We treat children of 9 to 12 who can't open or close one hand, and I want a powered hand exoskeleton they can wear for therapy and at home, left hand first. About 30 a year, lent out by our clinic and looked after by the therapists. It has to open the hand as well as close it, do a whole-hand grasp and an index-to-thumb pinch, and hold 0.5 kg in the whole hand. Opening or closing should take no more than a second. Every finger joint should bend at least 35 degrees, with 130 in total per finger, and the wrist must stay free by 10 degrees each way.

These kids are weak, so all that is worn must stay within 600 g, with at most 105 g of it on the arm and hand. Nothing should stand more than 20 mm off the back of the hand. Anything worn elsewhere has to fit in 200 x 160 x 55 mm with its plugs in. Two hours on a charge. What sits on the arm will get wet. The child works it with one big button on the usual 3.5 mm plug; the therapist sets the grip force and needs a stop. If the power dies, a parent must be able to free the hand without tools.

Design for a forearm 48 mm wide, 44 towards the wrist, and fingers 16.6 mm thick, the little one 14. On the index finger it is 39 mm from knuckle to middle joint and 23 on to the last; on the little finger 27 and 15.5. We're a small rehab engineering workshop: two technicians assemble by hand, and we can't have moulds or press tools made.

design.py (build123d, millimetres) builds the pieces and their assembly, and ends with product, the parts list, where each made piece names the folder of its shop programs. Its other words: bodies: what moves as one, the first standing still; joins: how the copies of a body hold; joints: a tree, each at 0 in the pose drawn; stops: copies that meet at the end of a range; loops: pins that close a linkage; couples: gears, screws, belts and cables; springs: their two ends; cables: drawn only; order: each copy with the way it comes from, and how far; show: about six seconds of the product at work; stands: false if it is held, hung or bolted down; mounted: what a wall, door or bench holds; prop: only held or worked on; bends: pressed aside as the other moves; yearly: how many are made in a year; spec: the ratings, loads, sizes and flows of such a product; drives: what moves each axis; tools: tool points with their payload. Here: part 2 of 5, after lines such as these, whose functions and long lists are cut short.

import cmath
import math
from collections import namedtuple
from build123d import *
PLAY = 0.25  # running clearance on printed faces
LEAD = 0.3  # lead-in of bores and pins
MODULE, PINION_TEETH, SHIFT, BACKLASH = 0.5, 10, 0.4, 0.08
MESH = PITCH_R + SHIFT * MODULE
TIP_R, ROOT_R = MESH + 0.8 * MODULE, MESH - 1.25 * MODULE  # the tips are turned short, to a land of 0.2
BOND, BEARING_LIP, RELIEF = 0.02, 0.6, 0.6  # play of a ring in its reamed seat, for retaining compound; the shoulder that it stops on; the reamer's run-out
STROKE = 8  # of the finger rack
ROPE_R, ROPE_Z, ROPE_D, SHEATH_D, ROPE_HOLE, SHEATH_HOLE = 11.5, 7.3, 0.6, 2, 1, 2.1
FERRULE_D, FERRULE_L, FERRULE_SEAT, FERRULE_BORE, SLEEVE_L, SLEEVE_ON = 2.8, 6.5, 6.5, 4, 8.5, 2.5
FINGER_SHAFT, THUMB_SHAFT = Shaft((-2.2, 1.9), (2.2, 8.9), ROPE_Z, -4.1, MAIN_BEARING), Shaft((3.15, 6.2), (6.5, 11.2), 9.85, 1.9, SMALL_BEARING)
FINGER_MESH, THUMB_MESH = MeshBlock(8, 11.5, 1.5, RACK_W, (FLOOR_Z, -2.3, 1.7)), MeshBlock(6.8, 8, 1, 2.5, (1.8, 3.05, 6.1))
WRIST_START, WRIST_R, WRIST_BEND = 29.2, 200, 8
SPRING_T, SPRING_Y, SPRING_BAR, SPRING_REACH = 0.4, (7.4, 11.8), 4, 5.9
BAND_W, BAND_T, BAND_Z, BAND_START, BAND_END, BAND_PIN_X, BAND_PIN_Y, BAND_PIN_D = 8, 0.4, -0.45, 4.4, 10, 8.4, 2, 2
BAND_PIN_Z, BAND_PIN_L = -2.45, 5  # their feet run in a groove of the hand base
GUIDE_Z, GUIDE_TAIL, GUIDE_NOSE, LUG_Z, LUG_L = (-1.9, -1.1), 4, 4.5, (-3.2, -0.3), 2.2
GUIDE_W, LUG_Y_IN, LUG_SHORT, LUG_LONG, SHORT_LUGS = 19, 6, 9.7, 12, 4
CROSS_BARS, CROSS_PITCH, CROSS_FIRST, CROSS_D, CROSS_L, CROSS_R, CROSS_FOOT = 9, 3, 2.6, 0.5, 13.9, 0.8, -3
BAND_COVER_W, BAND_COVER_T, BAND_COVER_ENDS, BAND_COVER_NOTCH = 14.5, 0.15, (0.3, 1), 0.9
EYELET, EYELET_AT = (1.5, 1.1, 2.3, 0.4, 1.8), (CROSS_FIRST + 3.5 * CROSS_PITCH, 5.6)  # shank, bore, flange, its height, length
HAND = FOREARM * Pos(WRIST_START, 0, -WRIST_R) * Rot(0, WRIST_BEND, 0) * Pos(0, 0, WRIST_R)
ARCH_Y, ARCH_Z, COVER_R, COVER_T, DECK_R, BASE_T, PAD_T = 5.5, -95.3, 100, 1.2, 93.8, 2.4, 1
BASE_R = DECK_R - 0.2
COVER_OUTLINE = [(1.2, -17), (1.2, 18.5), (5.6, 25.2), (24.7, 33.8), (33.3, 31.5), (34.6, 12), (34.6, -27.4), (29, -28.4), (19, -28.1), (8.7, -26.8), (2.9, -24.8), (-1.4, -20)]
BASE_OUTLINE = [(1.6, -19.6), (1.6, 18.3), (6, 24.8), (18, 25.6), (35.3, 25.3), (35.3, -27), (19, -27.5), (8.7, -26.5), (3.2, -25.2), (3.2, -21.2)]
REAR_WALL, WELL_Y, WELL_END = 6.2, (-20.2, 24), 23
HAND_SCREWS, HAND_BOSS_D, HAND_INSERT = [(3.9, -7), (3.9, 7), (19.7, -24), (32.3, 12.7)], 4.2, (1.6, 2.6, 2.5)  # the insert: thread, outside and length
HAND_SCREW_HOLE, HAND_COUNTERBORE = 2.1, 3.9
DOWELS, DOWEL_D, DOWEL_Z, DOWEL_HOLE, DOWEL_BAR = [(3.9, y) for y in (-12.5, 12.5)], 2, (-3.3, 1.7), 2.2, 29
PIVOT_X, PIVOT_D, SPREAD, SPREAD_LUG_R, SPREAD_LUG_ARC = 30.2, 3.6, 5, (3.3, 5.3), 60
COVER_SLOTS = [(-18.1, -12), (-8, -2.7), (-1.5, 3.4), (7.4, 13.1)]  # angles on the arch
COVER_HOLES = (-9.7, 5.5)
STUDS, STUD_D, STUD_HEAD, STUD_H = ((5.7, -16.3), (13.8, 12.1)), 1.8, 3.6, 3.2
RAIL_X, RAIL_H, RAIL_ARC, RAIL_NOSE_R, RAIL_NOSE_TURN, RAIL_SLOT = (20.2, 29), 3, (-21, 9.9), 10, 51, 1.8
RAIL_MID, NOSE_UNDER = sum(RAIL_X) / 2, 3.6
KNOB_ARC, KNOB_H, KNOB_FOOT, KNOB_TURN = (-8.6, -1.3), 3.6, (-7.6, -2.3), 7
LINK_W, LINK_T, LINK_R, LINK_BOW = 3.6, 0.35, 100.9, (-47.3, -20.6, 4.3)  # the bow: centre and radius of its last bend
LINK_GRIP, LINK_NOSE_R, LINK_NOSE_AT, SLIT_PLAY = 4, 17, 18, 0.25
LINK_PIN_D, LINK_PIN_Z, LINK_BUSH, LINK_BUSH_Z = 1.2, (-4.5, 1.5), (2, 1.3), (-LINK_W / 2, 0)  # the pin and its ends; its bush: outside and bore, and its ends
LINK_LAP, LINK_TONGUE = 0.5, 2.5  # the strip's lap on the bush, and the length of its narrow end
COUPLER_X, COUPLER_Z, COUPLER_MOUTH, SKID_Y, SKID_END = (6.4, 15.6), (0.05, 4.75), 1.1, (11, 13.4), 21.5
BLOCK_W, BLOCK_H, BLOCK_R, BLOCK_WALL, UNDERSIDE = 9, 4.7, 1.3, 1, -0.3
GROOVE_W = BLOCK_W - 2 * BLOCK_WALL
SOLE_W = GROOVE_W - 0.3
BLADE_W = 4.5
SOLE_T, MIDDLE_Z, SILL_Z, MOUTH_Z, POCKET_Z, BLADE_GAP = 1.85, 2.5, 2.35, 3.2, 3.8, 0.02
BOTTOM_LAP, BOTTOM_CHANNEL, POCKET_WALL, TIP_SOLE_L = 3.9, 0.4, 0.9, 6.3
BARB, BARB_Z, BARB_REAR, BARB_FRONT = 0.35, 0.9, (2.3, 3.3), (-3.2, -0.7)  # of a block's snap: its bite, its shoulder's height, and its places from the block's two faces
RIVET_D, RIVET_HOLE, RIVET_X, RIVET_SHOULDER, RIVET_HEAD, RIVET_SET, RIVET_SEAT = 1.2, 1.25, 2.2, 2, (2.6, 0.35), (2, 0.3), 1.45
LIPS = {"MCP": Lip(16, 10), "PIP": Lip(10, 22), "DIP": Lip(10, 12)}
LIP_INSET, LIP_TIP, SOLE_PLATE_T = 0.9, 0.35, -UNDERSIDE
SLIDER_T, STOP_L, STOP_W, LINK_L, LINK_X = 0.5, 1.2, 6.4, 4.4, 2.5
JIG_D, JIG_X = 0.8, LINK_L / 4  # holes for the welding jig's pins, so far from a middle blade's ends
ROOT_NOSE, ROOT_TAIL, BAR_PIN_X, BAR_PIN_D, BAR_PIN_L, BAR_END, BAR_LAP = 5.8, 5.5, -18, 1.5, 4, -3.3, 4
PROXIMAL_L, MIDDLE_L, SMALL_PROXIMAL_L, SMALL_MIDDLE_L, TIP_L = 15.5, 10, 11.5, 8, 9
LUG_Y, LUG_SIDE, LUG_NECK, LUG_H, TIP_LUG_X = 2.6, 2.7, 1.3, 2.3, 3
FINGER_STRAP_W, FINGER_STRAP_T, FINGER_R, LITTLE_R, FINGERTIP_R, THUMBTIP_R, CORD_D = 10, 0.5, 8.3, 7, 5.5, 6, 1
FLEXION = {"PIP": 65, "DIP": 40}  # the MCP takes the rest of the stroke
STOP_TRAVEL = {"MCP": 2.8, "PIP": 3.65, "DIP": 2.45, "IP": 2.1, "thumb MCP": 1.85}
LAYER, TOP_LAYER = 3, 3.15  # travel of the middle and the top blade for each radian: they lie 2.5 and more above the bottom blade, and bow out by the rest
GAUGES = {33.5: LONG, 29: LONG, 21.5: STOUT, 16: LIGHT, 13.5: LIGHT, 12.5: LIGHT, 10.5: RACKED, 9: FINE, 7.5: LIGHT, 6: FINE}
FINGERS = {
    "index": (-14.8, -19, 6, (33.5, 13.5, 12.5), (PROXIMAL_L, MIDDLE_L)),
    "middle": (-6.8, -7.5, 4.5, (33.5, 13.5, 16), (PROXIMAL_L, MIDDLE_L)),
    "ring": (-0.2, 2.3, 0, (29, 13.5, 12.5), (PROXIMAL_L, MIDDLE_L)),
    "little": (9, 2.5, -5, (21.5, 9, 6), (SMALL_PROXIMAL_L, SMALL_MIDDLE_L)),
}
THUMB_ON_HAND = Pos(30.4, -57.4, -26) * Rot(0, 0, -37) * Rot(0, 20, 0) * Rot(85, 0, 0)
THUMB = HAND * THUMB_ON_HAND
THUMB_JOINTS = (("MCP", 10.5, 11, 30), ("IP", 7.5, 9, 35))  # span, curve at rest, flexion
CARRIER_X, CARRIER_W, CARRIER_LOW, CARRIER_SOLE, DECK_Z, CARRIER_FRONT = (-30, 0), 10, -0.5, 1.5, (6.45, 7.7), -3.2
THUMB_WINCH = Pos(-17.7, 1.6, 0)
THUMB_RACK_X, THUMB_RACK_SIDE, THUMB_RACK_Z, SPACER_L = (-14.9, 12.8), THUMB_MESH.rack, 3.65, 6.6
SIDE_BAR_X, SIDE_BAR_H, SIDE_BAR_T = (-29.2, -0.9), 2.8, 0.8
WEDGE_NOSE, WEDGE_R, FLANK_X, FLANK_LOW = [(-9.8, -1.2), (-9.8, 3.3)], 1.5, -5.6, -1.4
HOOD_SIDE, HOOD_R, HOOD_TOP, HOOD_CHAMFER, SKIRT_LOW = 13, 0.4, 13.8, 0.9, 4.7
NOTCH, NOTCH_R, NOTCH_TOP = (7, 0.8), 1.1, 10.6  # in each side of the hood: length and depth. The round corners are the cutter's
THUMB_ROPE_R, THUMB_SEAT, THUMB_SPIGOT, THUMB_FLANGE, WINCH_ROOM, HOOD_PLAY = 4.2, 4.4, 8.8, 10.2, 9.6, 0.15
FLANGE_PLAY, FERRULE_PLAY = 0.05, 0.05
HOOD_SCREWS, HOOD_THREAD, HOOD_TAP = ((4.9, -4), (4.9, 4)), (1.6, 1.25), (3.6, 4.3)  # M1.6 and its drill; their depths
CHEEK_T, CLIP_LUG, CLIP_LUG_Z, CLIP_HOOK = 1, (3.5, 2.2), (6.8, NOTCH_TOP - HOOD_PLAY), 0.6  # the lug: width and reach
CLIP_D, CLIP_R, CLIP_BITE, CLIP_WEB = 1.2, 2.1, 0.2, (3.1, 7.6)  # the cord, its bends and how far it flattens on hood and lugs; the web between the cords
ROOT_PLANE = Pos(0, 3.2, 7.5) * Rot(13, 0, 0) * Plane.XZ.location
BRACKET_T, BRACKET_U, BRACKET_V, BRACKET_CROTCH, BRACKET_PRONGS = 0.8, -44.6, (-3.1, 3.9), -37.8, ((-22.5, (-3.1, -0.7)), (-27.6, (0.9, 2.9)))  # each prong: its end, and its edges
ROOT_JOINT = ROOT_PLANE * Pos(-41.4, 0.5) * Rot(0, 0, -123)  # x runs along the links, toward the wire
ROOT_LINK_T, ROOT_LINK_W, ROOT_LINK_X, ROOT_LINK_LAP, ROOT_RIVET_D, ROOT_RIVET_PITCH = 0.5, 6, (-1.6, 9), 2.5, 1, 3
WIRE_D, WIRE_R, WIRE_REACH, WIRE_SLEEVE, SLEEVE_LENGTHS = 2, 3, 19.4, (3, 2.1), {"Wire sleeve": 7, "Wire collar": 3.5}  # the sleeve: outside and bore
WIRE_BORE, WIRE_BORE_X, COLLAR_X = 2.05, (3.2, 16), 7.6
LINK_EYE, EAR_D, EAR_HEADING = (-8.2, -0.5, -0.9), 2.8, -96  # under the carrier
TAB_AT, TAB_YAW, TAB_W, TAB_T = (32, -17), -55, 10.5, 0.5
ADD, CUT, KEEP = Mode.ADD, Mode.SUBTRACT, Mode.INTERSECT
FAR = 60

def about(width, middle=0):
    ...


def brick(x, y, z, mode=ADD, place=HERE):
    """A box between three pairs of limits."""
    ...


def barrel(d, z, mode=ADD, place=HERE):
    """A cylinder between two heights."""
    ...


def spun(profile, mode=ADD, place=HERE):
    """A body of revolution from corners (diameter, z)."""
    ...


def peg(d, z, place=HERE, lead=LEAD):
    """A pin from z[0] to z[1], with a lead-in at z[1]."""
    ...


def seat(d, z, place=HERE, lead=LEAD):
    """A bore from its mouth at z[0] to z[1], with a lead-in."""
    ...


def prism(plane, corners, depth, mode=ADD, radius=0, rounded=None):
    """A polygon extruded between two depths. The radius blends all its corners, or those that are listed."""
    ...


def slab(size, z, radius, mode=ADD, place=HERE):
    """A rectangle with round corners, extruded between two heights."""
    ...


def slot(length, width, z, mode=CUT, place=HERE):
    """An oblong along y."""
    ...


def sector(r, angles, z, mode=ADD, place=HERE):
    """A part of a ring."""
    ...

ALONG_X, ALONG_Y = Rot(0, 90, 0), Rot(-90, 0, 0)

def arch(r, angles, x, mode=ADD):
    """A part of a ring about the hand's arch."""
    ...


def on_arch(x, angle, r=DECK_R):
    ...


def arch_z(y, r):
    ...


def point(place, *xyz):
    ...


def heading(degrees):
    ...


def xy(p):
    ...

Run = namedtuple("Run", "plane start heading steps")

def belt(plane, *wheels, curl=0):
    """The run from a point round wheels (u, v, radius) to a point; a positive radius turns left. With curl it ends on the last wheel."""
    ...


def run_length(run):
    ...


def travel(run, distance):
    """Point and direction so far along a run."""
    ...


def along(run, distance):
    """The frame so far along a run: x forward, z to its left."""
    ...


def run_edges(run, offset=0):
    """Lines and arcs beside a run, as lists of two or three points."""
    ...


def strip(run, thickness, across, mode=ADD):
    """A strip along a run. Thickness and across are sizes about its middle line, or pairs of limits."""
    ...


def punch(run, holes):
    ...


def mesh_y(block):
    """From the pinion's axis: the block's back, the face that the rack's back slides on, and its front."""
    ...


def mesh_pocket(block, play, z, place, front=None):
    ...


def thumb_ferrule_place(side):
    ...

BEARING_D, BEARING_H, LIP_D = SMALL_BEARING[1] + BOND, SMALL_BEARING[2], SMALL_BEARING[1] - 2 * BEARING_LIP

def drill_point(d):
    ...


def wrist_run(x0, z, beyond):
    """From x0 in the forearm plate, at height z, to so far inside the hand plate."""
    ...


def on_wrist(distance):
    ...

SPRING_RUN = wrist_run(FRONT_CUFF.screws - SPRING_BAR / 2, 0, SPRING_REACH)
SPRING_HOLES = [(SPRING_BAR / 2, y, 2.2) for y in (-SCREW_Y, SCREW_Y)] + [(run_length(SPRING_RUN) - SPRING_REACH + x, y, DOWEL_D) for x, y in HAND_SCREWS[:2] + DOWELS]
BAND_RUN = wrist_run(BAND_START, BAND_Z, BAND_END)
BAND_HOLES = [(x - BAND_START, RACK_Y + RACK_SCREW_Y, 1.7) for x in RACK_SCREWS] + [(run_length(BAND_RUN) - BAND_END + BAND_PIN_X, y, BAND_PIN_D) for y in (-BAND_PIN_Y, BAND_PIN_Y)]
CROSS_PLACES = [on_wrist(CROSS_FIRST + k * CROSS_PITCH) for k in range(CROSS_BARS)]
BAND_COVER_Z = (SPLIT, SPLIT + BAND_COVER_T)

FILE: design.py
EYELETS = [on_wrist(EYELET_AT[0]) * Pos(0, y, BAND_COVER_Z[1]) for y in about(2 * EYELET_AT[1])]


def make_wrist_spring():
    """Two leaves, joined by a bar at each end where the plates hide them."""
    with BuildPart() as spring:
        for y in (SPRING_Y, (-SPRING_Y[1], -SPRING_Y[0])):
            strip(SPRING_RUN, SPRING_T, y)
        for distance, width in ((0, 2 * SPRING_Y[0]), (run_length(SPRING_RUN) - SPRING_BAR, DOWEL_BAR)):
            brick((0, SPRING_BAR), about(width), about(SPRING_T), ADD, along(SPRING_RUN, distance))
        punch(SPRING_RUN, SPRING_HOLES)
    return spring.part


def make_drive_band():
    with BuildPart() as band:
        strip(BAND_RUN, BAND_T, BAND_W)
        punch(BAND_RUN, BAND_HOLES)
    return band.part


def make_band_guide():
    """A thin web under the drive band, bonded in the forearm floor; its nose slides in the hand base. Its lugs carry the cover, hold the cross bars and bear under the springs."""
    web, beside = GUIDE_Z[1] - GUIDE_Z[0], BAND_W / 2 + PLAY
    with BuildPart() as guide:
        for beyond, width in ((1, GUIDE_W), (GUIDE_NOSE, BAND_W)):
            strip(wrist_run(WRIST_START - GUIDE_TAIL, sum(GUIDE_Z) / 2, beyond), web, width)
        for place in EYELETS:
            barrel(2 * (EYELET_AT[1] - beside), (sum(GUIDE_Z) / 2, -BAND_COVER_T), ADD, place)
        for k, place in enumerate(CROSS_PLACES):
            for side in (1, -1):
                brick(about(LUG_L), (side * LUG_Y_IN, side * (LUG_SHORT if k < SHORT_LUGS else LUG_LONG)), LUG_Z, ADD, place)
                brick(about(LUG_L), (side * beside, side * LUG_Y_IN), (sum(GUIDE_Z) / 2, BAND_COVER_Z[0]), ADD, place)
                barrel(CROSS_D + 0.1, about(FAR), CUT, place * Pos(0, side * CROSS_L / 2))
                brick(about(CROSS_D + 0.1), (side * LUG_Y_IN, side * CROSS_L / 2), (CROSS_TOP - CROSS_R, 0), CUT, place)
        for place in EYELETS:
            barrel(EYELET[0] + 0.1, about(FAR), CUT, place)
    return guide.part


BAND_COVER_R = WRIST_R + sum(BAND_COVER_Z) / 2
BAND_COVER_RUN = Run(Plane(on_wrist(BAND_COVER_ENDS[0]) * Plane.XZ.location), 1j * sum(BAND_COVER_Z) / 2, 0,
                     [(0, math.degrees(BAND_COVER_ENDS[0] / WRIST_R) - WRIST_BEND, BAND_COVER_R), (BAND_COVER_ENDS[1], 0, 0)])
BAND_COVER_HOLES = [(EYELET_AT[0] - BAND_COVER_ENDS[0], y, EYELET[0] + 0.1) for y in about(2 * EYELET_AT[1])]
BAND_COVER_NOTCHES = [(CROSS_FIRST - BAND_COVER_ENDS[0] + k * CROSS_PITCH, y) for k in range(CROSS_BARS) for y in about(BAND_COVER_W)]
NOTCH_L = BAND_COVER_W - 2 * LUG_Y_IN


def make_band_cover():
    """A flat leaf that fills the wrist between the springs. The drive band slides under it; two eyelets fix its middle, and its edges are notched for the cross bars."""
    with BuildPart() as cover:
        strip(BAND_COVER_RUN, BAND_COVER_T, BAND_COVER_W)
        punch(BAND_COVER_RUN, BAND_COVER_HOLES)
        for distance, y in BAND_COVER_NOTCHES:
            brick(about(BAND_COVER_NOTCH), about(NOTCH_L, y), about(1), CUT, along(BAND_COVER_RUN, distance))
    return cover.part


CROSS_TOP = BAND_COVER_Z[1] + CROSS_D / 2 + 0.02
CROSS_RUN = belt(Plane.YZ, (-CROSS_L / 2, CROSS_FOOT), *[(y, CROSS_TOP - CROSS_R, -CROSS_R) for y in about(CROSS_L - 2 * CROSS_R)], (CROSS_L / 2, CROSS_FOOT))


def make_cross_bar():
    """A staple of spring wire, straight across the cover. It keeps the pushed band from buckling upward."""
    with BuildPart() as bar:
        with BuildLine(Plane.YZ) as path:
            for points in run_edges(CROSS_RUN):
                (Line if len(points) == 2 else ThreePointArc)(*points)
        with BuildSketch(Plane(along(CROSS_RUN, 0) * Plane.YZ.location)):
            Circle(CROSS_D / 2)
        sweep(path=path.wire())
    return bar.part


# ---------------------------------------------------------------- digits

# A joint: its name, its span, its curve at rest, its flexion, the lengths of the blocks before and after it, and the frames of their faces
Knuckle = namedtuple("Knuckle", "name span rest flexion before after near far")
NEUTRAL = 0.05
SPACER_X = THUMB_WINCH.position.X + THUMB_MESH.length / 2
TOP_LAP, TIP_LAP, BAR_Z = POCKET_WALL + STOP_L + 0.05, POCKET_WALL + LINK_L, MIDDLE_Z - SLIDER_T


def knuckles(base, joints, blocks):
    found = []
    for (name, span, rest, flexion), before, after in zip(joints, (0, *blocks), (*blocks, TIP_L)):
        r = span / math.radians(rest) if rest else 0
        far = base * (Pos(0, 0, NEUTRAL - r) * Rot(0, rest, 0) * Pos(0, 0, r - NEUTRAL) if rest else Pos(span, 0, 0))
        found.append(Knuckle(name, span, rest, flexion, before, after, base, far))
        base = far * Pos(after, 0, 0)
    return found


def pivot_place(finger):
    angle, fan, upright, *_ = FINGERS[finger]
    return on_arch(PIVOT_X, angle, DECK_R - BLOCK_W / 2 * math.sin(math.radians(abs(upright)))) * Rot(-upright, 0, 0) * Rot(0, 0, fan)


def finger_knuckles(finger):
    """The coupler's stroke, seen along the finger, is shared among its three joints."""
    _, fan, _, spans, blocks = FINGERS[finger]
    curl = math.degrees(STROKE * math.cos(math.radians(fan)) / LAYER)
    angles = {"MCP": round(curl - sum(FLEXION.values()), 1), **FLEXION}
    return knuckles(HAND * pivot_place(finger) * Pos(ROOT_NOSE, 0, 0), [(name, span, 0, angle) for (name, angle), span in zip(angles.items(), spans)], blocks)


DIGITS = {**{finger: finger_knuckles(finger) for finger in FINGERS}, "thumb": knuckles(THUMB, THUMB_JOINTS, (MIDDLE_L,))}
THUMB_STROKE = LAYER * math.radians(sum(k.flexion for k in DIGITS["thumb"]))


def pocket_x(end, joint):
    """Where the T of a top blade slides, in a block that ends at x = end."""
    return end - POCKET_WALL - STOP_TRAVEL[joint] - STOP_L - 0.15, end - POCKET_WALL


FIXED_POCKET = (POCKET_WALL, TOP_LAP + 0.1)


def sole_groove(x, low, top=SOLE_T):
    half = GROOVE_W / 2
    prism(Plane.YZ, [(-half - LEAD, low), (half + LEAD, low), (half, low + LEAD), (half, top), (-half, top), (-half, low + LEAD)], x, CUT)


def barb_places(x):
    """Along a block, clear of the top blades' Ts."""
    return [[end + v for v in place] for end, place in zip(x, (BARB_REAR, BARB_FRONT))]


def barbs(places):
    """Square above and sloped below. The whole block spreads as a clip does, with a strain of 2% in its roof."""
    for x in places:
        for side in (1, -1):
            wall, edge = side * GROOVE_W / 2, side * (SOLE_W / 2 - BARB)
            prism(Plane.YZ, [(wall, 0), (wall + side * LEAD, LEAD), (wall + side * LEAD, BARB_Z), (edge, BARB_Z), (edge, BARB_Z - 0.2)], x)


def barb_notches(places):
    for x in places:
        for side in (1, -1):
            brick((x[0] - PLAY, x[1] + PLAY), (side * (SOLE_W / 2 - BARB - 0.1), side * SOLE_W), (0, BARB_Z + 0.03), CUT)


def block_shell(x, pockets, low=UNDERSIDE):
    """A cap that snaps on last, from above, and is prised off to change a blade: a groove for the sole, a channel for the blades, and pockets for the top blades' Ts."""
    with BuildSketch(Plane.YZ.offset(x[0])) as section:
        with Locations((0, (low + BLOCK_H) / 2)):
            Rectangle(BLOCK_W, BLOCK_H - low)
        fillet(section.vertices().group_by(Axis.Y)[-1], BLOCK_R)
    extrude(section.sketch, x[1] - x[0])
    sole_groove(x, low)
    brick(x, about(BLADE_W + 2 * PLAY), (0, MOUTH_Z), CUT)
    for pocket in pockets:
        brick(pocket, about(GROOVE_W), (0, POCKET_Z), CUT)
    barbs(barb_places(x))


def lugs(x):
    for side in (1, -1):
        barrel(LUG_SIDE, (BLOCK_H - 0.6, BLOCK_H + LUG_NECK), ADD, Pos(x, side * LUG_Y))
        slab((LUG_SIDE + 0.2, LUG_SIDE + 0.2), (BLOCK_H + LUG_NECK, BLOCK_H + LUG_H), 0.3, ADD, Pos(x, side * LUG_Y))


def blade_anchor(face, inward):
    """The channel for a bottom blade's end, and the seat of its rivet."""
    brick((face, face + inward * (BOTTOM_LAP + 0.3)), about(BLADE_W + 0.2), (0, BOTTOM_CHANNEL), CUT)
    barrel(RIVET_SHOULDER + 0.1, (0, RIVET_SEAT), CUT, Pos(face + inward * RIVET_X, 0))
    barrel(RIVET_HEAD[0] + 0.2, (RIVET_SEAT, FAR), CUT, Pos(face + inward * RIVET_X, 0))


def sole_top(end, joint, low=SOLE_T):
    """A sill under the middle blade, and two keys that stand in the block's pocket and locate it."""
    pocket = pocket_x(end, joint)
    brick((end - POCKET_WALL, end), about(BLADE_W + 0.2), (low, SILL_Z))
    for side in (1, -1):
        brick((pocket[0] + 0.1, pocket[1] - 0.1), (side * (BLADE_W / 2 + PLAY), side * SOLE_W / 2), (low, SILL_Z))


ROOT_X = (-ROOT_NOSE - ROOT_TAIL, 0)


def make_root_guide():
    with BuildPart() as guide:
        block_shell(ROOT_X, [pocket_x(0, "MCP")], 0)
        for side in (1, -1):
            brick((ROOT_X[0], ROOT_X[0] + 1.2), (side * GROOVE_W / 2, side * BLOCK_W), about(FAR), CUT)  # clears the coupler as the finger spreads
        peg(2, (BLOCK_H, BLOCK_H + 1.6), Pos(-ROOT_NOSE, 0))
    return guide.part


def make_root_sole():
    """With the pivot on which the finger spreads, and the lug that limits it."""
    with BuildPart() as sole:
        brick(ROOT_X, about(SOLE_W), (0, SOLE_T))
        sole_top(0, "MCP")
        blade_anchor(0, -1)
        barb_notches(barb_places(ROOT_X))
        peg(PIVOT_D, (0, -1.9), Pos(-ROOT_NOSE, 0))
        sector(SPREAD_LUG_R, about(SPREAD_LUG_ARC, 180), (-1.5, 0), ADD, Pos(-ROOT_NOSE, 0))
    return sole.part


def make_proximal_block(length):
    with BuildPart() as block:
        block_shell((0, length), [FIXED_POCKET, pocket_x(length, "PIP")])
    return block.part


def make_middle_block(length):
    with BuildPart() as block:
        block_shell((0, length), [FIXED_POCKET, pocket_x(length, "DIP")])
        lugs(length / 2)
    return block.part


def make_thumb_block():
    with BuildPart() as block:
        block_shell((0, MIDDLE_L), [FIXED_POCKET, pocket_x(MIDDLE_L, "DIP")])
        spun([(0, BLOCK_H), (2.2, BLOCK_H), (2.2, BLOCK_H + 1.3), (3, BLOCK_H + 1.6), (3, BLOCK_H + 2.3), (2.2, BLOCK_H + 2.7), (0, BLOCK_H + 2.7)], ADD, Pos(MIDDLE_L / 2, 0))
    return block.part


PROXIMAL_ENDS, MIDDLE_ENDS = ("MCP", "PIP"), ("PIP", "DIP")
SOLE_PLATES = {"Root plate": (BOTTOM_LAP, ("MCP",)), "Proximal plate": (PROXIMAL_L, PROXIMAL_ENDS), "Small proximal plate": (SMALL_PROXIMAL_L, PROXIMAL_ENDS),
               "Middle plate": (MIDDLE_L, MIDDLE_ENDS), "Small middle plate": (SMALL_MIDDLE_L, MIDDLE_ENDS), "End plate": (BOTTOM_LAP, ("DIP",))}  # length, and the joints at its ends


def make_sole(length, ends):
    with BuildPart() as sole:
        brick((0, length), about(SOLE_W), (0, SOLE_T))
        sole_top(length, ends[1])
        blade_anchor(0, 1)
        blade_anchor(length, -1)
        barb_notches(barb_places((0, length)))
    return sole.part


def plate_body(length, ends):
    """The flat between a sole plate's lips."""
    return LIP_INSET, length - LIP_INSET * (len(ends) - 1)


def plate_run(length, ends):
    """From the tip of the first lip."""
    (x0, x1), lips = plate_body(length, ends), [(LIPS[joint].wrap, LIPS[joint].radius - SOLE_PLATE_T / 2) for joint in ends]
    wrap, r = lips[0]
    tip = complex(x0, -SOLE_PLATE_T / 2 - r) + (1j * r - LIP_TIP) * heading(wrap)
    rest = [(x1 - x0, -lips[1][0], lips[1][1]), (LIP_TIP, 0, 0)] if len(lips) > 1 else [(x1 - x0, 0, 0)]
    return Run(Plane.XZ, tip, wrap, [(LIP_TIP, -wrap, r), *rest])


def rivets_x(length, ends):
    return [RIVET_X, length - RIVET_X][: len(ends)]


def make_sole_plate(length, ends):
    """Riveted under a sole, it takes the bottom blades' pull from one rivet to the other. Under each blade a lip is rolled down, so that no blade bends over an edge."""
    with BuildPart() as plate:
        strip(plate_run(length, ends), SOLE_PLATE_T, BLADE_W)
        brick(plate_body(length, ends), about(SOLE_W), (UNDERSIDE, 0))
        for x in rivets_x(length, ends):
            barrel(RIVET_HOLE, about(FAR), CUT, Pos(x, 0))
    return plate.part


def make_rivet(grip):
    """The grip is the bottom blade's thickness. Steel lies on steel from shoulder to set head, so setting it puts no load on the nylon."""
    (head, height), (set_d, set_h) = RIVET_HEAD, RIVET_SET
    with BuildPart() as rivet:
        spun([(0, UNDERSIDE - set_h), (set_d - 2 * set_h, UNDERSIDE - set_h), (set_d, UNDERSIDE), (RIVET_D, UNDERSIDE), (RIVET_D, grip), (RIVET_SHOULDER, grip), (RIVET_SHOULDER, RIVET_SEAT),
              (head, RIVET_SEAT), (head, RIVET_SEAT + height), (0, RIVET_SEAT + height)])
    return rivet.part


TIP_BARB = (BARB_REAR[0], TIP_SOLE_L - 1.5)


def make_tip_block():
    with BuildPart() as tip:
        with BuildSketch(Plane.XY.offset(UNDERSIDE)) as plan:
            with Locations((TIP_L / 2, 0)):
                Rectangle(TIP_L, BLOCK_W)
            fillet(plan.vertices().group_by(Axis.X)[-1], 2.5)
        extrude(amount=BLOCK_H - UNDERSIDE)
        fillet(tip.edges().group_by(Axis.Z)[-1].filter_by(lambda e: e.center().X > 1), BLOCK_R)
        sole_groove((0, TIP_SOLE_L + 0.1), UNDERSIDE, MIDDLE_Z)
        brick((0, TIP_LAP + 0.2), about(BLADE_W + 2 * PLAY), (0, MOUTH_Z), CUT)
        brick(FIXED_POCKET, about(GROOVE_W), (0, POCKET_Z), CUT)
        barbs([TIP_BARB])
        lugs(TIP_LUG_X)
    return tip.part


def make_tip_sole():
    """The bottom blade is riveted under it, and the middle blade's last slider lies in its pocket."""
    with BuildPart() as sole:
        brick((0, TIP_SOLE_L), about(SOLE_W), (0, MIDDLE_Z))
        brick((POCKET_WALL - 0.05, TIP_LAP + 0.05), about(BLADE_W + 0.2), (BAR_Z, FAR), CUT)
        blade_anchor(0, 1)
        barb_notches([TIP_BARB])
    return sole.part


def gauge(k):
    return GAUGES[k.span]


def top_z(k):
    """The top blade lies on the middle blade, and stiffens it against buckling."""
    return MIDDLE_Z + gauge(k).middle + BLADE_GAP


def blade(layer, k):
    """Run and thickness of one blade over joint k."""
    if layer == "Top":
        t, z, tail, lap = gauge(k).top, top_z(k), stop_back(k) + STOP_L / 2, TOP_LAP
    elif layer == "Middle":
        tail = k.before - LINK_X if k.before else -SPACER_X if k.rest else ROOT_NOSE - BAR_END + BAR_LAP
        t, z, lap = gauge(k).middle, MIDDLE_Z, TIP_LAP if k.name in ("DIP", "IP") else LINK_X
    else:
        t, z, tail, lap = gauge(k).bottom, 0, BOTTOM_LAP, BOTTOM_LAP
    steps = [(tail, -k.rest, k.span / math.radians(k.rest) + z + t / 2 - NEUTRAL), (lap, 0, 0)] if k.rest else [(tail + k.span + lap, 0, 0)]
    return Run(Plane.XZ, complex(-tail, z + t / 2), 0, steps), t


def blade_holes(layer, k):
    """For the rivets' shanks, or for the jig that sets a middle blade's length as it is welded."""
    length, rivet = run_length(blade(layer, k)[0]), BOTTOM_LAP - RIVET_X
    return {"Bottom": [(rivet, 0, RIVET_HOLE), (length - rivet, 0, RIVET_HOLE)], "Middle": [(JIG_X, 0, JIG_D), (length - JIG_X, 0, JIG_D)], "Top": []}[layer]


def stop_back(k):
    """How far the middle of the sliding T lies behind the block's face when the digit is open."""
    return POCKET_WALL + STOP_L / 2 + STOP_TRAVEL["thumb MCP" if k.rest and not k.before else k.name]


def make_blade(layer, k):
    run, thickness = blade(layer, k)
    with BuildPart() as leaf:
        strip(run, thickness, BLADE_W)
        punch(run, blade_holes(layer, k))
    return leaf.part


def make_stop():
    """Welded across each end of a top blade, it makes a T: one is held in its block, and the other slides until the joint is fully bent."""
    with BuildPart() as stop:
        slab((STOP_L, STOP_W), (0, SLIDER_T), 0.3)
    return stop.part


def make_inner_slider():
    """Joins the middle blades of two joints inside a block, or ends the last one."""
    with BuildPart() as slider:
        slab((LINK_L, BLADE_W), (0, SLIDER_T), 0.5)
        for x in about(2 * JIG_X):
            barrel(JIG_D, (0, SLIDER_T), CUT, Pos(x, 0))
    return slider.part


def make_drive_bar():
    with BuildPart() as bar:
        brick((BAR_PIN_X, BAR_END), about(BLADE_W), (0, SLIDER_T))
        barrel(BLADE_W, (0, SLIDER_T), ADD, Pos(BAR_PIN_X, 0))
        barrel(BAR_PIN_D + 0.15, (0, SLIDER_T), CUT, Pos(BAR_PIN_X, 0))
        barrel(JIG_D, (0, SLIDER_T), CUT, Pos(BAR_END - BAR_LAP + JIG_X, 0))
    return bar.part


def block_corner(side):
    return side * (BLOCK_W / 2 - BLOCK_R), BLOCK_H - BLOCK_R


def finger_strap_run(r):
    """Hook-and-loop tape, bonded on the block. It goes round the finger, and closes on itself up the finger's side and onto the block."""
    t, lap, middle = FINGER_STRAP_T, FINGER_STRAP_T + 0.05, UNDERSIDE - r
    return belt(Plane.YZ, (r + t / 2, middle + 1.5), (*block_corner(1), BLOCK_R + t / 2), (*block_corner(-1), BLOCK_R + t / 2), (0, middle, r + t / 2), (lap + 0.2, middle, r + t / 2),
                (*block_corner(1), BLOCK_R + t / 2 + lap), (0, BLOCK_H + t / 2 + lap))


def finger_strap_w(r):
    return FINGER_STRAP_W if r == FINGER_R else FINGER_STRAP_W - 1


def make_finger_strap(r):
    with BuildPart() as strap:
        strip(finger_strap_run(r), FINGER_STRAP_T, finger_strap_w(r))
    return strap.part

def make_tip_loop(r):
    """An elastic ring, hooked over both lugs and doubled under the fingertip."""
    z, reach = BLOCK_H + CORD_D / 2 + 0.05, (LUG_SIDE + CORD_D) / 2
    corner = z - block_corner(1)[1]
    run = belt(Plane.YZ, (-LUG_Y, z), (*block_corner(-1), corner), (0, UNDERSIDE - r, r + CORD_D / 2), (*block_corner(1), corner), (LUG_Y, z))
    with BuildPart() as loop:
        with BuildLine() as cord:
            for x in (-reach, reach):
                for points in run_edges(run):
                    (Line if len(points) == 2 else ThreePointArc)(*[(x, *p) for p in points])
            for side in (1, -1):
                ThreePointArc((-reach, side * LUG_Y, z), (0, side * (LUG_Y - reach), z), (reach, side * LUG_Y, z))
        path = cord.wire()
        with BuildSketch(Plane(path @ 0, z_dir=path % 0)):
            Circle(CORD_D / 2)
        sweep(path=path)
    return loop.part


# ---------------------------------------------------------------- thumb drive

THUMB_RACK_Y = THUMB_WINCH.position.Y - MESH
THUMB_CHANNEL = (THUMB_RACK_Y + MODULE - THUMB_RACK_SIDE - PLAY, BLADE_W / 2 + PLAY)
THUMB_POCKET = pocket_x(0, "thumb MCP")
SPACER_Y = (THUMB_WINCH.position.Y + mesh_y(THUMB_MESH)[0] + 0.15, BLADE_W / 2)
NOTCH_Y = HOOD_SIDE / 2 - NOTCH[1]
CHEEK_Y = (NOTCH_Y + HOOD_PLAY, NOTCH_Y + HOOD_PLAY + CHEEK_T)

# The root wire runs out of its sleeve, then turns forward into the hand plate: that part of it is the opposition axis
WIRE_START, WIRE_CORNER = (point(THUMB_ON_HAND * ROOT_JOINT, x, 0, 0) for x in (ROOT_LINK_X[1], WIRE_REACH))
WIRE_TIP = Vector(WIRE_BORE_X[1], WIRE_CORNER.Y, WIRE_CORNER.Z)
WIRE_AXIS = Pos(0, WIRE_TIP.Y, WIRE_TIP.Z) * ALONG_X

# The link strip leaves the rail's nose and ends on a pin under the carrier
LINK_PIN = point(THUMB_ON_HAND, *LINK_EYE)
LINK_AXIS = Pos(RAIL_MID, LINK_PIN.Y, LINK_PIN.Z) * ALONG_X
ARCH_CENTRE = complex(ARCH_Y, ARCH_Z)
NOSE_CENTRE = ARCH_CENTRE + 1j * (LINK_R - LINK_NOSE_R) * heading(LINK_NOSE_AT)
RAIL_PLANE = Plane.YZ.offset(RAIL_MID)


def link_run():
    """From the slider along the rail, round its nose and the bow, and just past the bush."""
    start = travel(Run(RAIL_PLANE, ARCH_CENTRE + 1j * LINK_R * heading(-KNOB_FOOT[0]), 180 - KNOB_FOOT[0], []), -LINK_GRIP)[0]
    nose = NOSE_CENTRE - 0.5 * heading(LINK_NOSE_AT)
    run = belt(RAIL_PLANE, xy(start), (ARCH_Y, ARCH_Z, LINK_R), (*xy(nose), LINK_NOSE_R), (*LINK_BOW[:2], -LINK_BOW[2]), (LINK_PIN.Y, LINK_PIN.Z, -(LINK_BUSH[0] + LINK_T) / 2))
    return run._replace(steps=[*run.steps[:-1], (run.steps[-1][0] + LINK_LAP, 0, 0)])


LINK_RUN, EAR_GAP = link_run(), (LINK_BUSH_Z[0] - PLAY, LINK_BUSH_Z[1] + PLAY)
SIDE_BAR_PLACE = Pos(sum(SIDE_BAR_X) / 2, CARRIER_W / 2 - 0.1, CARRIER_SOLE + SIDE_BAR_H / 2) * ALONG_Y


def make_thumb_carrier():
    """Guides the rack and the blades. The drive unit stands on its deck; two cheeks lie in the hood's notches against its torque, and their lugs take the elastic clip."""
    y, far, hub = about(CARRIER_W), THUMB_CHANNEL[0], THUMB_WINCH.position
    deck_x, deck_edge, cheek_l = about(HOOD_SIDE, hub.X), hub.Y + NOTCH_Y - HOOD_PLAY, NOTCH[0] - 2 * HOOD_PLAY
    with BuildPart() as carrier:
        brick(CARRIER_X, (y[0], far), (CARRIER_SOLE, DECK_Z[0]))
        brick((CARRIER_X[0], CARRIER_X[0] + 2), y, (CARRIER_SOLE, DECK_Z[1]))
        brick((CARRIER_X[0], BRACKET_PRONGS[1][0] + 0.9), (1.2, 3.9), (DECK_Z[1] - 0.8, NOTCH_TOP + 0.5))  # a post for the bracket's upper prong
        brick((CARRIER_X[0], deck_x[0]), (BLADE_W / 2 + PLAY, y[1]), (CARRIER_SOLE, POCKET_Z))
        brick((CARRIER_FRONT, 0), y, (CARRIER_SOLE, DECK_Z[1]))
        brick((THUMB_POCKET[0] - 0.8, 0), y, (CARRIER_SOLE, POCKET_Z + 0.9))
        brick(deck_x, (y[0], deck_edge), DECK_Z)
        brick(deck_x, (far, deck_edge), (SKIRT_LOW, DECK_Z[0]))
        for x in about(HOOD_SIDE - 2.4, hub.X):
            brick(about(2.4, x), (BLADE_W / 2 + PLAY, y[1]), (CARRIER_SOLE, DECK_Z[0]))
        for side in (THUMB_WINCH, THUMB_WINCH * Rot(0, 0, 180)):
            brick(about(cheek_l), (NOTCH_Y - HOOD_PLAY, CHEEK_Y[1]), (SKIRT_LOW, DECK_Z[1] - HOOD_PLAY), ADD, side)
            plan = [(cheek_l / 2, CHEEK_Y[1]), (cheek_l / 2, HOOD_SIDE / 2), (cheek_l / 2 - NOTCH[1], CHEEK_Y[0])]
            prism(Plane(side), plan + [(-u, v) for u, v in plan[::-1]], (SKIRT_LOW, CLIP_LUG_Z[1]))
            for out, drop in (((CHEEK_Y[1], CHEEK_Y[1] + CLIP_LUG[1]), 0), ((CHEEK_Y[1] + CLIP_D + 0.1, CHEEK_Y[1] + CLIP_LUG[1]), CLIP_HOOK)):
                lug = [(u, CLIP_LUG_Z[0] - drop) for u in about(CLIP_LUG[0])] + [(u, CLIP_LUG_Z[1]) for u in about(CLIP_LUG[0])[::-1]]
                prism(Plane(side * Plane.XZ.location), lug, (-out[1], -out[0]), ADD, 0.5 if drop else CLIP_R - CLIP_D / 2, lug[:2])
        rack_end = hub.X + THUMB_RACK_X[1] + THUMB_STROKE
        brick((CARRIER_X[0], rack_end), (far, THUMB_RACK_Y + MODULE + PLAY), (0, DECK_Z[0]), CUT)
        brick(CARRIER_X, about(BLADE_W + 2 * PLAY), (0, POCKET_Z), CUT)
        for end, edges in BRACKET_PRONGS:
            brick((CARRIER_X[0], end + 0.1), (edges[0] - 0.1, edges[1] + 0.1), about(BRACKET_T + 0.15), CUT, ROOT_PLANE)
        brick(THUMB_POCKET, about(SOLE_W + 0.1), (0, POCKET_Z), CUT)
        brick((SPACER_X, THUMB_POCKET[0]), (SPACER_Y[0] - PLAY, 0), (0, POCKET_Z + 0.1), CUT)
        mesh_pocket(THUMB_MESH, 0.1, (0, THUMB_MESH.z[1] + 0.2), THUMB_WINCH)
        mesh_pocket(THUMB_MESH, 0.1, (0, DECK_Z[0]), THUMB_WINCH, -MESH)
        seat(THUMB_SPIGOT + PLAY, (DECK_Z[1], DECK_Z[0] - 0.2), THUMB_WINCH, 0.15)
        for x, screw_y in HOOD_SCREWS:
            brick((x - 1.8, HOOD_SIDE), about(3.6, screw_y), (THUMB_MESH.z[2], DECK_Z[1]), CUT, THUMB_WINCH)  # for the heads of the hood's screws
        brick(about(SIDE_BAR_X[1] - SIDE_BAR_X[0] + 0.2), about(SIDE_BAR_H + 0.1), (0, FAR), CUT, SIDE_BAR_PLACE)
        barrel(2 * TIP_R + 0.8, (0, DECK_Z[0]), CUT, THUMB_WINCH)
    return carrier.part


def make_side_bar():
    """Ties the carrier's two ends along its open side."""
    with BuildPart() as bar:
        slab((SIDE_BAR_X[1] - SIDE_BAR_X[0], SIDE_BAR_H), (0, SIDE_BAR_T), 0.3)
    return bar.part


def make_carrier_sole():
    """Floor of the carrier, with the wedge along its open side. The link's bush lies in a pocket under it, behind the flank."""
    pin = THUMB_ON_HAND.inverse() * LINK_AXIS
    y, flank = about(CARRIER_W), SIDE_BAR_PLACE.position.Y + SIDE_BAR_T
    with BuildPart() as sole:
        for z in zip(LINK_PIN_Z, EAR_GAP):
            with BuildSketch(Plane(pin).offset(min(z))):
                SlotCenterPoint(xy(2 * heading(EAR_HEADING)), (0, 0), EAR_D)
            extrude(amount=abs(z[1] - z[0]))
        brick(about(FAR), about(FAR), (0, FAR), CUT)
        brick(CARRIER_X, y, (CARRIER_LOW, CARRIER_SOLE))
        prism(Plane.XZ, [(CARRIER_X[0], 0), *WEDGE_NOSE, (-18, 2), (CARRIER_X[0], CARRIER_SOLE)], (-flank - 0.8, -flank), ADD, WEDGE_R, WEDGE_NOSE)
        brick(CARRIER_X, (y[1], flank), (0, CARRIER_SOLE))
        brick((FLANK_X, 0), (y[1] - 0.4, flank), (FLANK_LOW, 0))
        brick((SPACER_X + PLAY, 0), about(BLADE_W + 0.2), (CARRIER_SOLE, SOLE_T))
        sole_top(0, "thumb MCP", CARRIER_SOLE)
        back, _, front = mesh_y(THUMB_MESH)
        brick(about(THUMB_MESH.length), (back, front), (CARRIER_SOLE, THUMB_MESH.z[0]), ADD, THUMB_WINCH)  # the mesh block's pad
        brick((-BOTTOM_LAP - 0.1, 0), about(GROOVE_W), (FLANK_LOW, 0), CUT)
        blade_anchor(0, -1)
        barrel(LINK_PIN_D + 0.1, (LINK_PIN_Z[0], 2 * LINK_PIN_Z[1]), CUT, pin)
        barrel(LINK_BUSH[0] + 2 * PLAY, EAR_GAP, CUT, pin)
        brick((-2 * LINK_BOW[2], LINK_LAP), [-z for z in EAR_GAP], (-LINK_BUSH[0], 1), CUT, THUMB_ON_HAND.inverse() * along(LINK_RUN, run_length(LINK_RUN)))
    return sole.part


SPACER_Z = MIDDLE_Z + gauge(DIGITS["thumb"][0]).middle


def make_rack_spacer():
    """Between rack and middle blade. It stops on the mesh block, and so keeps the drive from bending the thumb back."""
    with BuildPart() as spacer:
        slab((SPACER_L, SPACER_Y[1] - SPACER_Y[0]), (0, THUMB_RACK_Z - SPACER_Z), 0.3, ADD, Pos(SPACER_X + SPACER_L / 2, sum(SPACER_Y) / 2))
        barrel(JIG_D, about(FAR), CUT, Pos(SPACER_X + JIG_X, 0))
    return spacer.part


FLANGE_TOP, BEARING_TOP = (z + BEARING_H for z in THUMB_SHAFT.bearings)
HOOD_BORES = ((THUMB_FLANGE, FLANGE_TOP), (WINCH_ROOM, THUMB_SHAFT.bearings[1]), (BEARING_D, BEARING_TOP), (LIP_D, BEARING_TOP + 0.1))  # each with its height


def make_thumb_housing():
    """Floor of the thumb's drive unit, with the lower bearing. Its flange is piloted in the hood, under the heads of two screws, and its spigot in the carrier's deck."""
    low, flange = THUMB_SHAFT.bearings[0], THUMB_FLANGE - FLANGE_PLAY
    with BuildPart() as housing:
        spun([(BEARING_D, low), (THUMB_SPIGOT - 2 * LEAD, low), (THUMB_SPIGOT, low + LEAD), (THUMB_SPIGOT, DECK_Z[1]), (flange, DECK_Z[1]), (flange, FLANGE_TOP), (BEARING_D, FLANGE_TOP)])
    return housing.part


def make_thumb_hood():
    """Milled from the solid, round the winch and the upper bearing. Its skirt covers the carrier's open side, and it comes off the housing to change a rope."""
    half = HOOD_SIDE / 2
    with BuildPart() as hood:
        slab((HOOD_SIDE, HOOD_SIDE), (SKIRT_LOW, HOOD_TOP), HOOD_R)
        brick(about(FAR), (-FAR, NOTCH_Y), (0, DECK_Z[1]), CUT)
        brick(about(NOTCH[0]), about(FAR), (0, DECK_Z[1]), CUT)
        for side in (1, -1):
            prism(Plane.YZ, [(side * half, HOOD_TOP), (side * half, HOOD_TOP - HOOD_CHAMFER), (side * (half - HOOD_CHAMFER), HOOD_TOP)], about(FAR), CUT)
            slab((NOTCH[0], 4 * NOTCH_R), (0, NOTCH_TOP), NOTCH_R, CUT, Pos(0, side * (NOTCH_Y + 2 * NOTCH_R)))
            barrel(FERRULE_D + FERRULE_PLAY, (0, 4), CUT, thumb_ferrule_place(side))
            barrel(ROPE_HOLE, (-THUMB_SEAT, 0), CUT, thumb_ferrule_place(side))
        for d, top in HOOD_BORES:
            barrel(d, (0, top), CUT)
        for screw in HOOD_SCREWS:
            (thread, drill), (tapped, drilled) = HOOD_THREAD, HOOD_TAP
            spun([(0, 0), (thread, 0), (thread, tapped), (drill, tapped), (drill, drilled), (0, drilled + drill_point(drill))], CUT, Pos(*screw, DECK_Z[1]))
    return hood.part


CLIP_TOP_Z = HOOD_TOP + CLIP_D / 2 - CLIP_BITE


def make_thumb_clip():
    """An elastic ring, stretched by a sixth, doubled over the hood and hooked under both lugs."""
    wide, side, low = (CLIP_LUG[0] + CLIP_D) / 2, CHEEK_Y[1] + CLIP_D / 2, CLIP_LUG_Z[0] - CLIP_D / 2 + CLIP_BITE
    quarter = [(CLIP_WEB[0] / 2, CLIP_WEB[1] / 2, CLIP_TOP_Z), (wide, side, CLIP_TOP_Z), (wide, side, low)]
    half = quarter + [(-x, y, z) for x, y, z in quarter[::-1]]
    with BuildPart() as clip:
        with BuildLine() as cord:
            FilletPolyline(*half, *[(-x, -y, z) for x, y, z in half], radius=CLIP_R, close=True)
        path = cord.wire()
        with BuildSketch(Plane(path @ 0, z_dir=path % 0)):
            Circle(CLIP_D / 2)
        sweep(path=path)
    return clip.part


def make_clip_web():
    """Bonded between the clip's two cords, it is the grip by which they are lifted."""
    with BuildPart() as web:
        brick(about(CLIP_WEB[0] - CLIP_D / 2), about(CLIP_WEB[1]), (HOOD_TOP, CLIP_TOP_Z + CLIP_D / 2))
        for x in about(CLIP_WEB[0]):
            barrel(CLIP_D + BOND, about(FAR), CUT, Pos(x, 0, CLIP_TOP_Z) * ALONG_Y)
    return web.part


ROOT_RIVETS = [Pos(0, y) for y in about(ROOT_RIVET_PITCH)]


def make_thumb_bracket():
    """A flat fork. Its two prongs are bonded in the carrier, and take the pinch's moment as a push and a pull."""
    (lower_end, lower), (upper_end, upper) = BRACKET_PRONGS
    corners = [(BRACKET_U, BRACKET_V[1]), (BRACKET_U, BRACKET_V[0])]
    with BuildPart() as bracket:
        prism(Plane.XY, [*corners, (lower_end, lower[0]), (lower_end, lower[1]), (BRACKET_CROTCH, lower[1]), (BRACKET_CROTCH, upper[0]), (upper_end, upper[0]), (upper_end, upper[1]),
                         (CARRIER_X[0] - 4, upper[1]), (BRACKET_CROTCH - 3, BRACKET_V[1])], (0, BRACKET_T), ADD, 0.5, [*corners, (BRACKET_CROTCH, lower[1]), (BRACKET_CROTCH, upper[0])])
        for rivet in ROOT_RIVETS:
            barrel(ROOT_RIVET_D + 0.1, about(FAR), CUT, ROOT_PLANE.inverse() * ROOT_JOINT * rivet)
    return bracket.part


def make_root_link():
    """Two are riveted to the bracket's corner, one on each face and one turned over, so that their ends lie along the two sides of the wire's sleeve."""
    (back, end), half, beside = ROOT_LINK_X, ROOT_LINK_W / 2, math.sqrt(WIRE_SLEEVE[0] ** 2 - BRACKET_T**2) / 2
    corners = [(back, half), (back, -half), (-back, -half)]
    with BuildPart() as link:
        prism(Plane.XY, [*corners, (end, -0.3), (end, beside), (end + ROOT_LINK_LAP, beside), (end + ROOT_LINK_LAP, beside + 0.7), (-back, half)], (0, ROOT_LINK_T), ADD, 0.8, corners)
        for rivet in ROOT_RIVETS:
            barrel(ROOT_RIVET_D + 0.1, about(FAR), CUT, rivet)
    return link.part


def make_root_wire():
    """Spring wire, welded at its very end only: 5 N on the thumb's tip put 450 MPa on its bend."""
    with BuildPart() as wire:
        with BuildLine() as path:
            FilletPolyline(WIRE_START, WIRE_CORNER, WIRE_TIP, radius=WIRE_R)
        with BuildSketch(Plane(WIRE_START, z_dir=WIRE_CORNER - WIRE_START)):
            Circle(WIRE_D / 2)
        sweep(path=path.line)
    return wire.part


def make_wire_sleeve(length):
    """The long one joins the wire to the links; the short one is the collar that keeps it in the hand base."""
    with BuildPart() as sleeve:
        barrel(WIRE_SLEEVE[0], (0, length))
        barrel(WIRE_SLEEVE[1], (0, length), CUT)
    return sleeve.part


def make_link_strip():
    """One leaf, curved as the rail's nose is: what the slider feeds out goes on round that curve, and swings the thumb.
    With the thumb opposed, a grasp's 100 N mm bend it by 2 degrees, at 1400 MPa; at twice that, and 1550 MPa, the slider slips."""
    with BuildPart() as link:
        strip(LINK_RUN, LINK_T, LINK_W)
        brick((-LINK_TONGUE, 1), (-LINK_W, -LINK_BUSH_Z[1]), about(1), CUT, along(LINK_RUN, run_length(LINK_RUN)))  # clears the sole's ear
    return link.part


def make_link_bush():
    """Welded across the link's end, it turns on the pin in the carrier's sole."""
    with BuildPart() as bush:
        barrel(LINK_BUSH[0], LINK_BUSH_Z)
        barrel(LINK_BUSH[1], LINK_BUSH_Z, CUT)
    return bush.part


# ---------------------------------------------------------------- hand plate

INNER_R = COVER_R - COVER_T
TAB_FRAME = on_arch(TAB_AT[0], TAB_AT[1], BASE_R - BASE_T / 2) * Rot(0, 0, TAB_YAW)
TAB_RUN = Run(Plane.XZ, complex(-0.7, 0), 0, [(6.7, -14, 4), (7.5, 0, 0)])
TAB_PLAN, TAB_SLIT = ((TAB_RUN.start.real, 10), about(TAB_W + PLAY)), (-TAB_T / 2 - PLAY, TAB_T / 2)
PLATE_RECESS = (ROOT_NOSE - BOTTOM_LAP - 0.5, 2 * ROOT_NOSE), about(SOLE_W + 1.6)  # for the plate under each root sole
SKID_GROOVE = arch_z(sum(SKID_Y) / 2, BASE_R) - 1


def screw_split(k):
    """Where the cover's boss meets the base, for each screw."""
    return -SPRING_T / 2 if k < 2 else arch_z(HAND_SCREWS[k][1], BASE_R) + 0.6


def screw_seat(k):
    return screw_split(k) - 1.5


def insert_face(k):
    return SPRING_T / 2 if k < 2 else screw_split(k)


def make_hand_base():
    """The arched floor and walls under the cover: the coupler's well, the fingers' pivots, and the seats of wrist spring and root wire."""
    with BuildPart() as base:
        arch((BASE_R - BASE_T, BASE_R), (-25, 20), (0, 40))
        arch((BASE_R, INNER_R), (-25, 20), (0, WELL_END))
        with BuildPart(mode=CUT):
            arch((BASE_R, COVER_R), (-25, 20), (REAR_WALL, 40))
            brick((0, 40), WELL_Y, about(FAR), KEEP)
        prism(Plane.XY, BASE_OUTLINE, about(FAR), KEEP)
        brick((0, REAR_WALL), about(DOWEL_BAR + 0.4), (-SPRING_T / 2, FAR), CUT)
        for dowel in DOWELS:
            seat(DOWEL_HOLE, (-SPRING_T / 2, -FAR), Pos(*dowel), 0.2)
        brick((0, REAR_WALL), about(BAND_W + 2 * PLAY), (GUIDE_Z[0] - 0.1, FAR), CUT)
        brick((REAR_WALL, BAND_END + STROKE), about(2 * BAND_PIN_Y + BAND_PIN_D + 2 * PLAY), (BAND_PIN_Z - 2 * PLAY, FAR), CUT)
        brick((COUPLER_X[0], SKID_END + STROKE), (SKID_Y[0] - 0.2, SKID_Y[1] + 0.2), (SKID_GROOVE, FAR), CUT)
        for finger in FINGERS:
            place = pivot_place(finger)
            brick((-ROOT_TAIL - 0.8, 2 * ROOT_NOSE), about(BLOCK_W + 1.4), (BASE_R - DECK_R, 3), CUT, place)
            brick(*PLATE_RECESS, (UNDERSIDE - RIVET_SET[1] - 0.15, 0), CUT, place)
            barrel(PIVOT_D + 0.3, (-3.5, 1), CUT, place)
            sector((SPREAD_LUG_R[0] - PLAY, SPREAD_LUG_R[1] + PLAY), about(SPREAD_LUG_ARC + 2 * SPREAD, 180), (-3.5, 1), CUT, place)
        seat(WIRE_BORE, (WIRE_BORE_X[0], WIRE_BORE_X[1] + RELIEF), WIRE_AXIS)  # reamed
        window = WIRE_SLEEVE[0] / 2 + PLAY
        brick((COLLAR_X - 0.1, COLLAR_X + SLEEVE_LENGTHS["Wire collar"] + 0.1), (WIRE_TIP.Y - window, WELL_Y[0]), (WIRE_TIP.Z - window, FAR), CUT)
        for k, (x, y) in enumerate(HAND_SCREWS):
            if k > 1:
                barrel(HAND_BOSS_D + 0.4, (screw_seat(k) - 0.1, screw_split(k)), ADD, Pos(x, y))
                barrel(HAND_BOSS_D + 0.4, (screw_split(k), FAR), CUT, Pos(x, y))
            barrel(HAND_SCREW_HOLE, about(FAR), CUT, Pos(x, y))
            barrel(HAND_COUNTERBORE, (-FAR, screw_seat(k)), CUT, Pos(x, y))
            if k < 2:
                brick((0, x), about(HAND_COUNTERBORE, y), (-FAR, screw_seat(k)), CUT)
        brick(*TAB_PLAN, TAB_SLIT, CUT, TAB_FRAME)
        with BuildPart(mode=CUT):  # opens the slit where its roof would be a skin
            brick(*PLATE_RECESS, (-3, 0), ADD, pivot_place("index"))
            brick(*TAB_PLAN, (0, 3), KEEP, TAB_FRAME)
    return base.part


RAIL_NOSE = Run(RAIL_PLANE, ARCH_CENTRE + 1j * LINK_R * heading(-RAIL_ARC[0]), 180 - RAIL_ARC[0], [(0.5, RAIL_NOSE_TURN, RAIL_NOSE_R), (2.5, 0, 0)])
CHANNEL_R, CHANNEL_W = (COVER_R, COVER_R + 2), 5.4
RAIL_PIN_D, RAIL_PIN_L = 1.5, 8
RAIL_PIN = on_arch(RAIL_X[0], KNOB_FOOT[1], LINK_R) * Pos(0, RAIL_PIN_D / 2, 0) * ALONG_X


def make_hand_cover():
    """With the slots for the root guides, the studs for the palm strap and the rail of the opposition slider."""
    top = COVER_R + RAIL_H
    with BuildPart() as cover:
        arch((INNER_R, COVER_R), (-25, 20), (-3, 40))
        prism(Plane.XY, COVER_OUTLINE, about(FAR), KEEP, 0.6)
        with BuildPart():
            brick((BASE_OUTLINE[0][0], REAR_WALL), about(DOWEL_BAR), (SPRING_T / 2, 10))
            for k in (2, 3):
                barrel(HAND_BOSS_D, (screw_split(k), 10), ADD, Pos(*HAND_SCREWS[k]))
            arch((INNER_R + 0.5, 2 * COVER_R), (-25, 20), (-3, 40), CUT)
        for k, (x, y) in enumerate(HAND_SCREWS):
            barrel(HAND_INSERT[1], (-FAR, insert_face(k) + HAND_INSERT[2]), CUT, Pos(x, y))  # for heat-set inserts M1.6
            barrel(HAND_INSERT[0] + 0.2, (-FAR, screw_seat(k) + 4.6), CUT, Pos(x, y))
        for dowel in DOWELS:
            seat(DOWEL_HOLE, (SPRING_T / 2, DOWEL_Z[1] + 0.2), Pos(*dowel), 0.2)
        for angles in COVER_SLOTS:
            slot(math.radians(angles[1] - angles[0]) * COVER_R, 2.4, (-3, 1), CUT, on_arch(PIVOT_X + 0.1, sum(angles) / 2, COVER_R))
        for angle in COVER_HOLES:
            barrel(1, (-2, 1), CUT, on_arch(PIVOT_X, angle, COVER_R))
        for x, angle in STUDS:
            spun([(0, -0.3), (STUD_D, -0.3), (STUD_D, STUD_H - 1.6), (STUD_HEAD, STUD_H - 0.9), (STUD_HEAD, STUD_H - 0.3), (STUD_HEAD - 0.6, STUD_H), (0, STUD_H)], ADD, on_arch(x, angle, COVER_R))
        arch((COVER_R - 0.4, top), RAIL_ARC, RAIL_X)
        strip(RAIL_NOSE, (LINK_R - top, NOSE_UNDER), RAIL_X[1] - RAIL_X[0])
        arch((LINK_R - NOSE_UNDER, COVER_R), (RAIL_ARC[0], RAIL_ARC[0] + 1), RAIL_X)
        arch(CHANNEL_R, (KNOB_FOOT[0] - KNOB_TURN, RAIL_ARC[1] + 1), about(CHANNEL_W, RAIL_MID), CUT)
        arch((LINK_R, top + 1), (RAIL_ARC[0] + 0.4, RAIL_ARC[1] + 1), about(RAIL_SLOT, RAIL_MID), CUT)
        strip(Run(*LINK_RUN[:3], LINK_RUN.steps[:2] + [(6, 0, 0)]), LINK_T + 2 * SLIT_PLAY, LINK_W + 2 * PLAY, CUT)
        barrel(RAIL_PIN_D + 0.1, (0, RAIL_PIN_L), CUT, RAIL_PIN)  # the slider's stop crosses both walls
    return cover.part


FRICTION_PAD, PAD_SQUEEZE = (3, 6, 2), 0.6  # on edge: height, length, width. The foot's play takes 0.2 of the squeeze
PADS = [on_arch(x, sum(KNOB_ARC) / 2, COVER_R + RAIL_H - PAD_SQUEEZE / 2) for x in about(4.9, RAIL_MID)]


def make_slider_knob():
    """A saddle for the fingertip, on a foot that runs in the rail and holds the link strip."""
    low, middle = COVER_R + RAIL_H + 0.15, on_arch(RAIL_MID, sum(KNOB_ARC) / 2, COVER_R + RAIL_H)
    half = math.radians(KNOB_ARC[1] - KNOB_ARC[0]) * low / 2
    with BuildPart() as knob:
        with BuildSketch(Plane(middle * Plane.YZ.location)) as side:
            with BuildLine():
                Polyline((-half, KNOB_H + 0.7), (-half, -1), (half, -1), (half, KNOB_H))
                ThreePointArc((half, KNOB_H), (0.5, KNOB_H - 0.5), (-half, KNOB_H + 0.7))
            make_face()
            fillet(side.vertices().filter_by(lambda v: v.Y > 0), 1.2)
        extrude(amount=(RAIL_X[1] - RAIL_X[0]) / 2, both=True)
        arch((COVER_R, low), (-30, 30), (0, 40), CUT)
        arch((LINK_R, low + 0.5), KNOB_FOOT, about(RAIL_SLOT - 2 * PLAY, RAIL_MID))
        arch((CHANNEL_R[0] + 0.2, CHANNEL_R[1] - 0.15), KNOB_FOOT, about(CHANNEL_W - 0.4, RAIL_MID))
        brick((0, 6), about(CHANNEL_W), (-LINK_T / 2, 1), CUT, along(LINK_RUN, 0))
        for place in PADS:
            brick(about(FRICTION_PAD[2] + 0.3), about(FRICTION_PAD[1] + 1.4), (0, FRICTION_PAD[0] - PAD_SQUEEZE / 2), CUT, place)  # with room to bulge
    return knob.part


def make_friction_pad():
    """Two are squeezed 13% between knob and rail. They hold the slider with about 14 N, against 9 N from a grasp: it slips before the link is harmed."""
    with BuildPart() as pad:
        Box(*FRICTION_PAD, align=(Align.MAX, Align.CENTER, Align.MIN))
    return pad.part


COUPLER_Y = (WELL_Y[0] + PLAY, WELL_Y[1] - PLAY)
COUPLER_R = [DECK_R + z for z in COUPLER_Z]
BAR_PIN_Z = {"index": 0.9, "middle": 1.35, "ring": 0.9, "little": 0.5}  # the outer pins stand on the base; the inner ones on a floor, clear of the band pins' groove
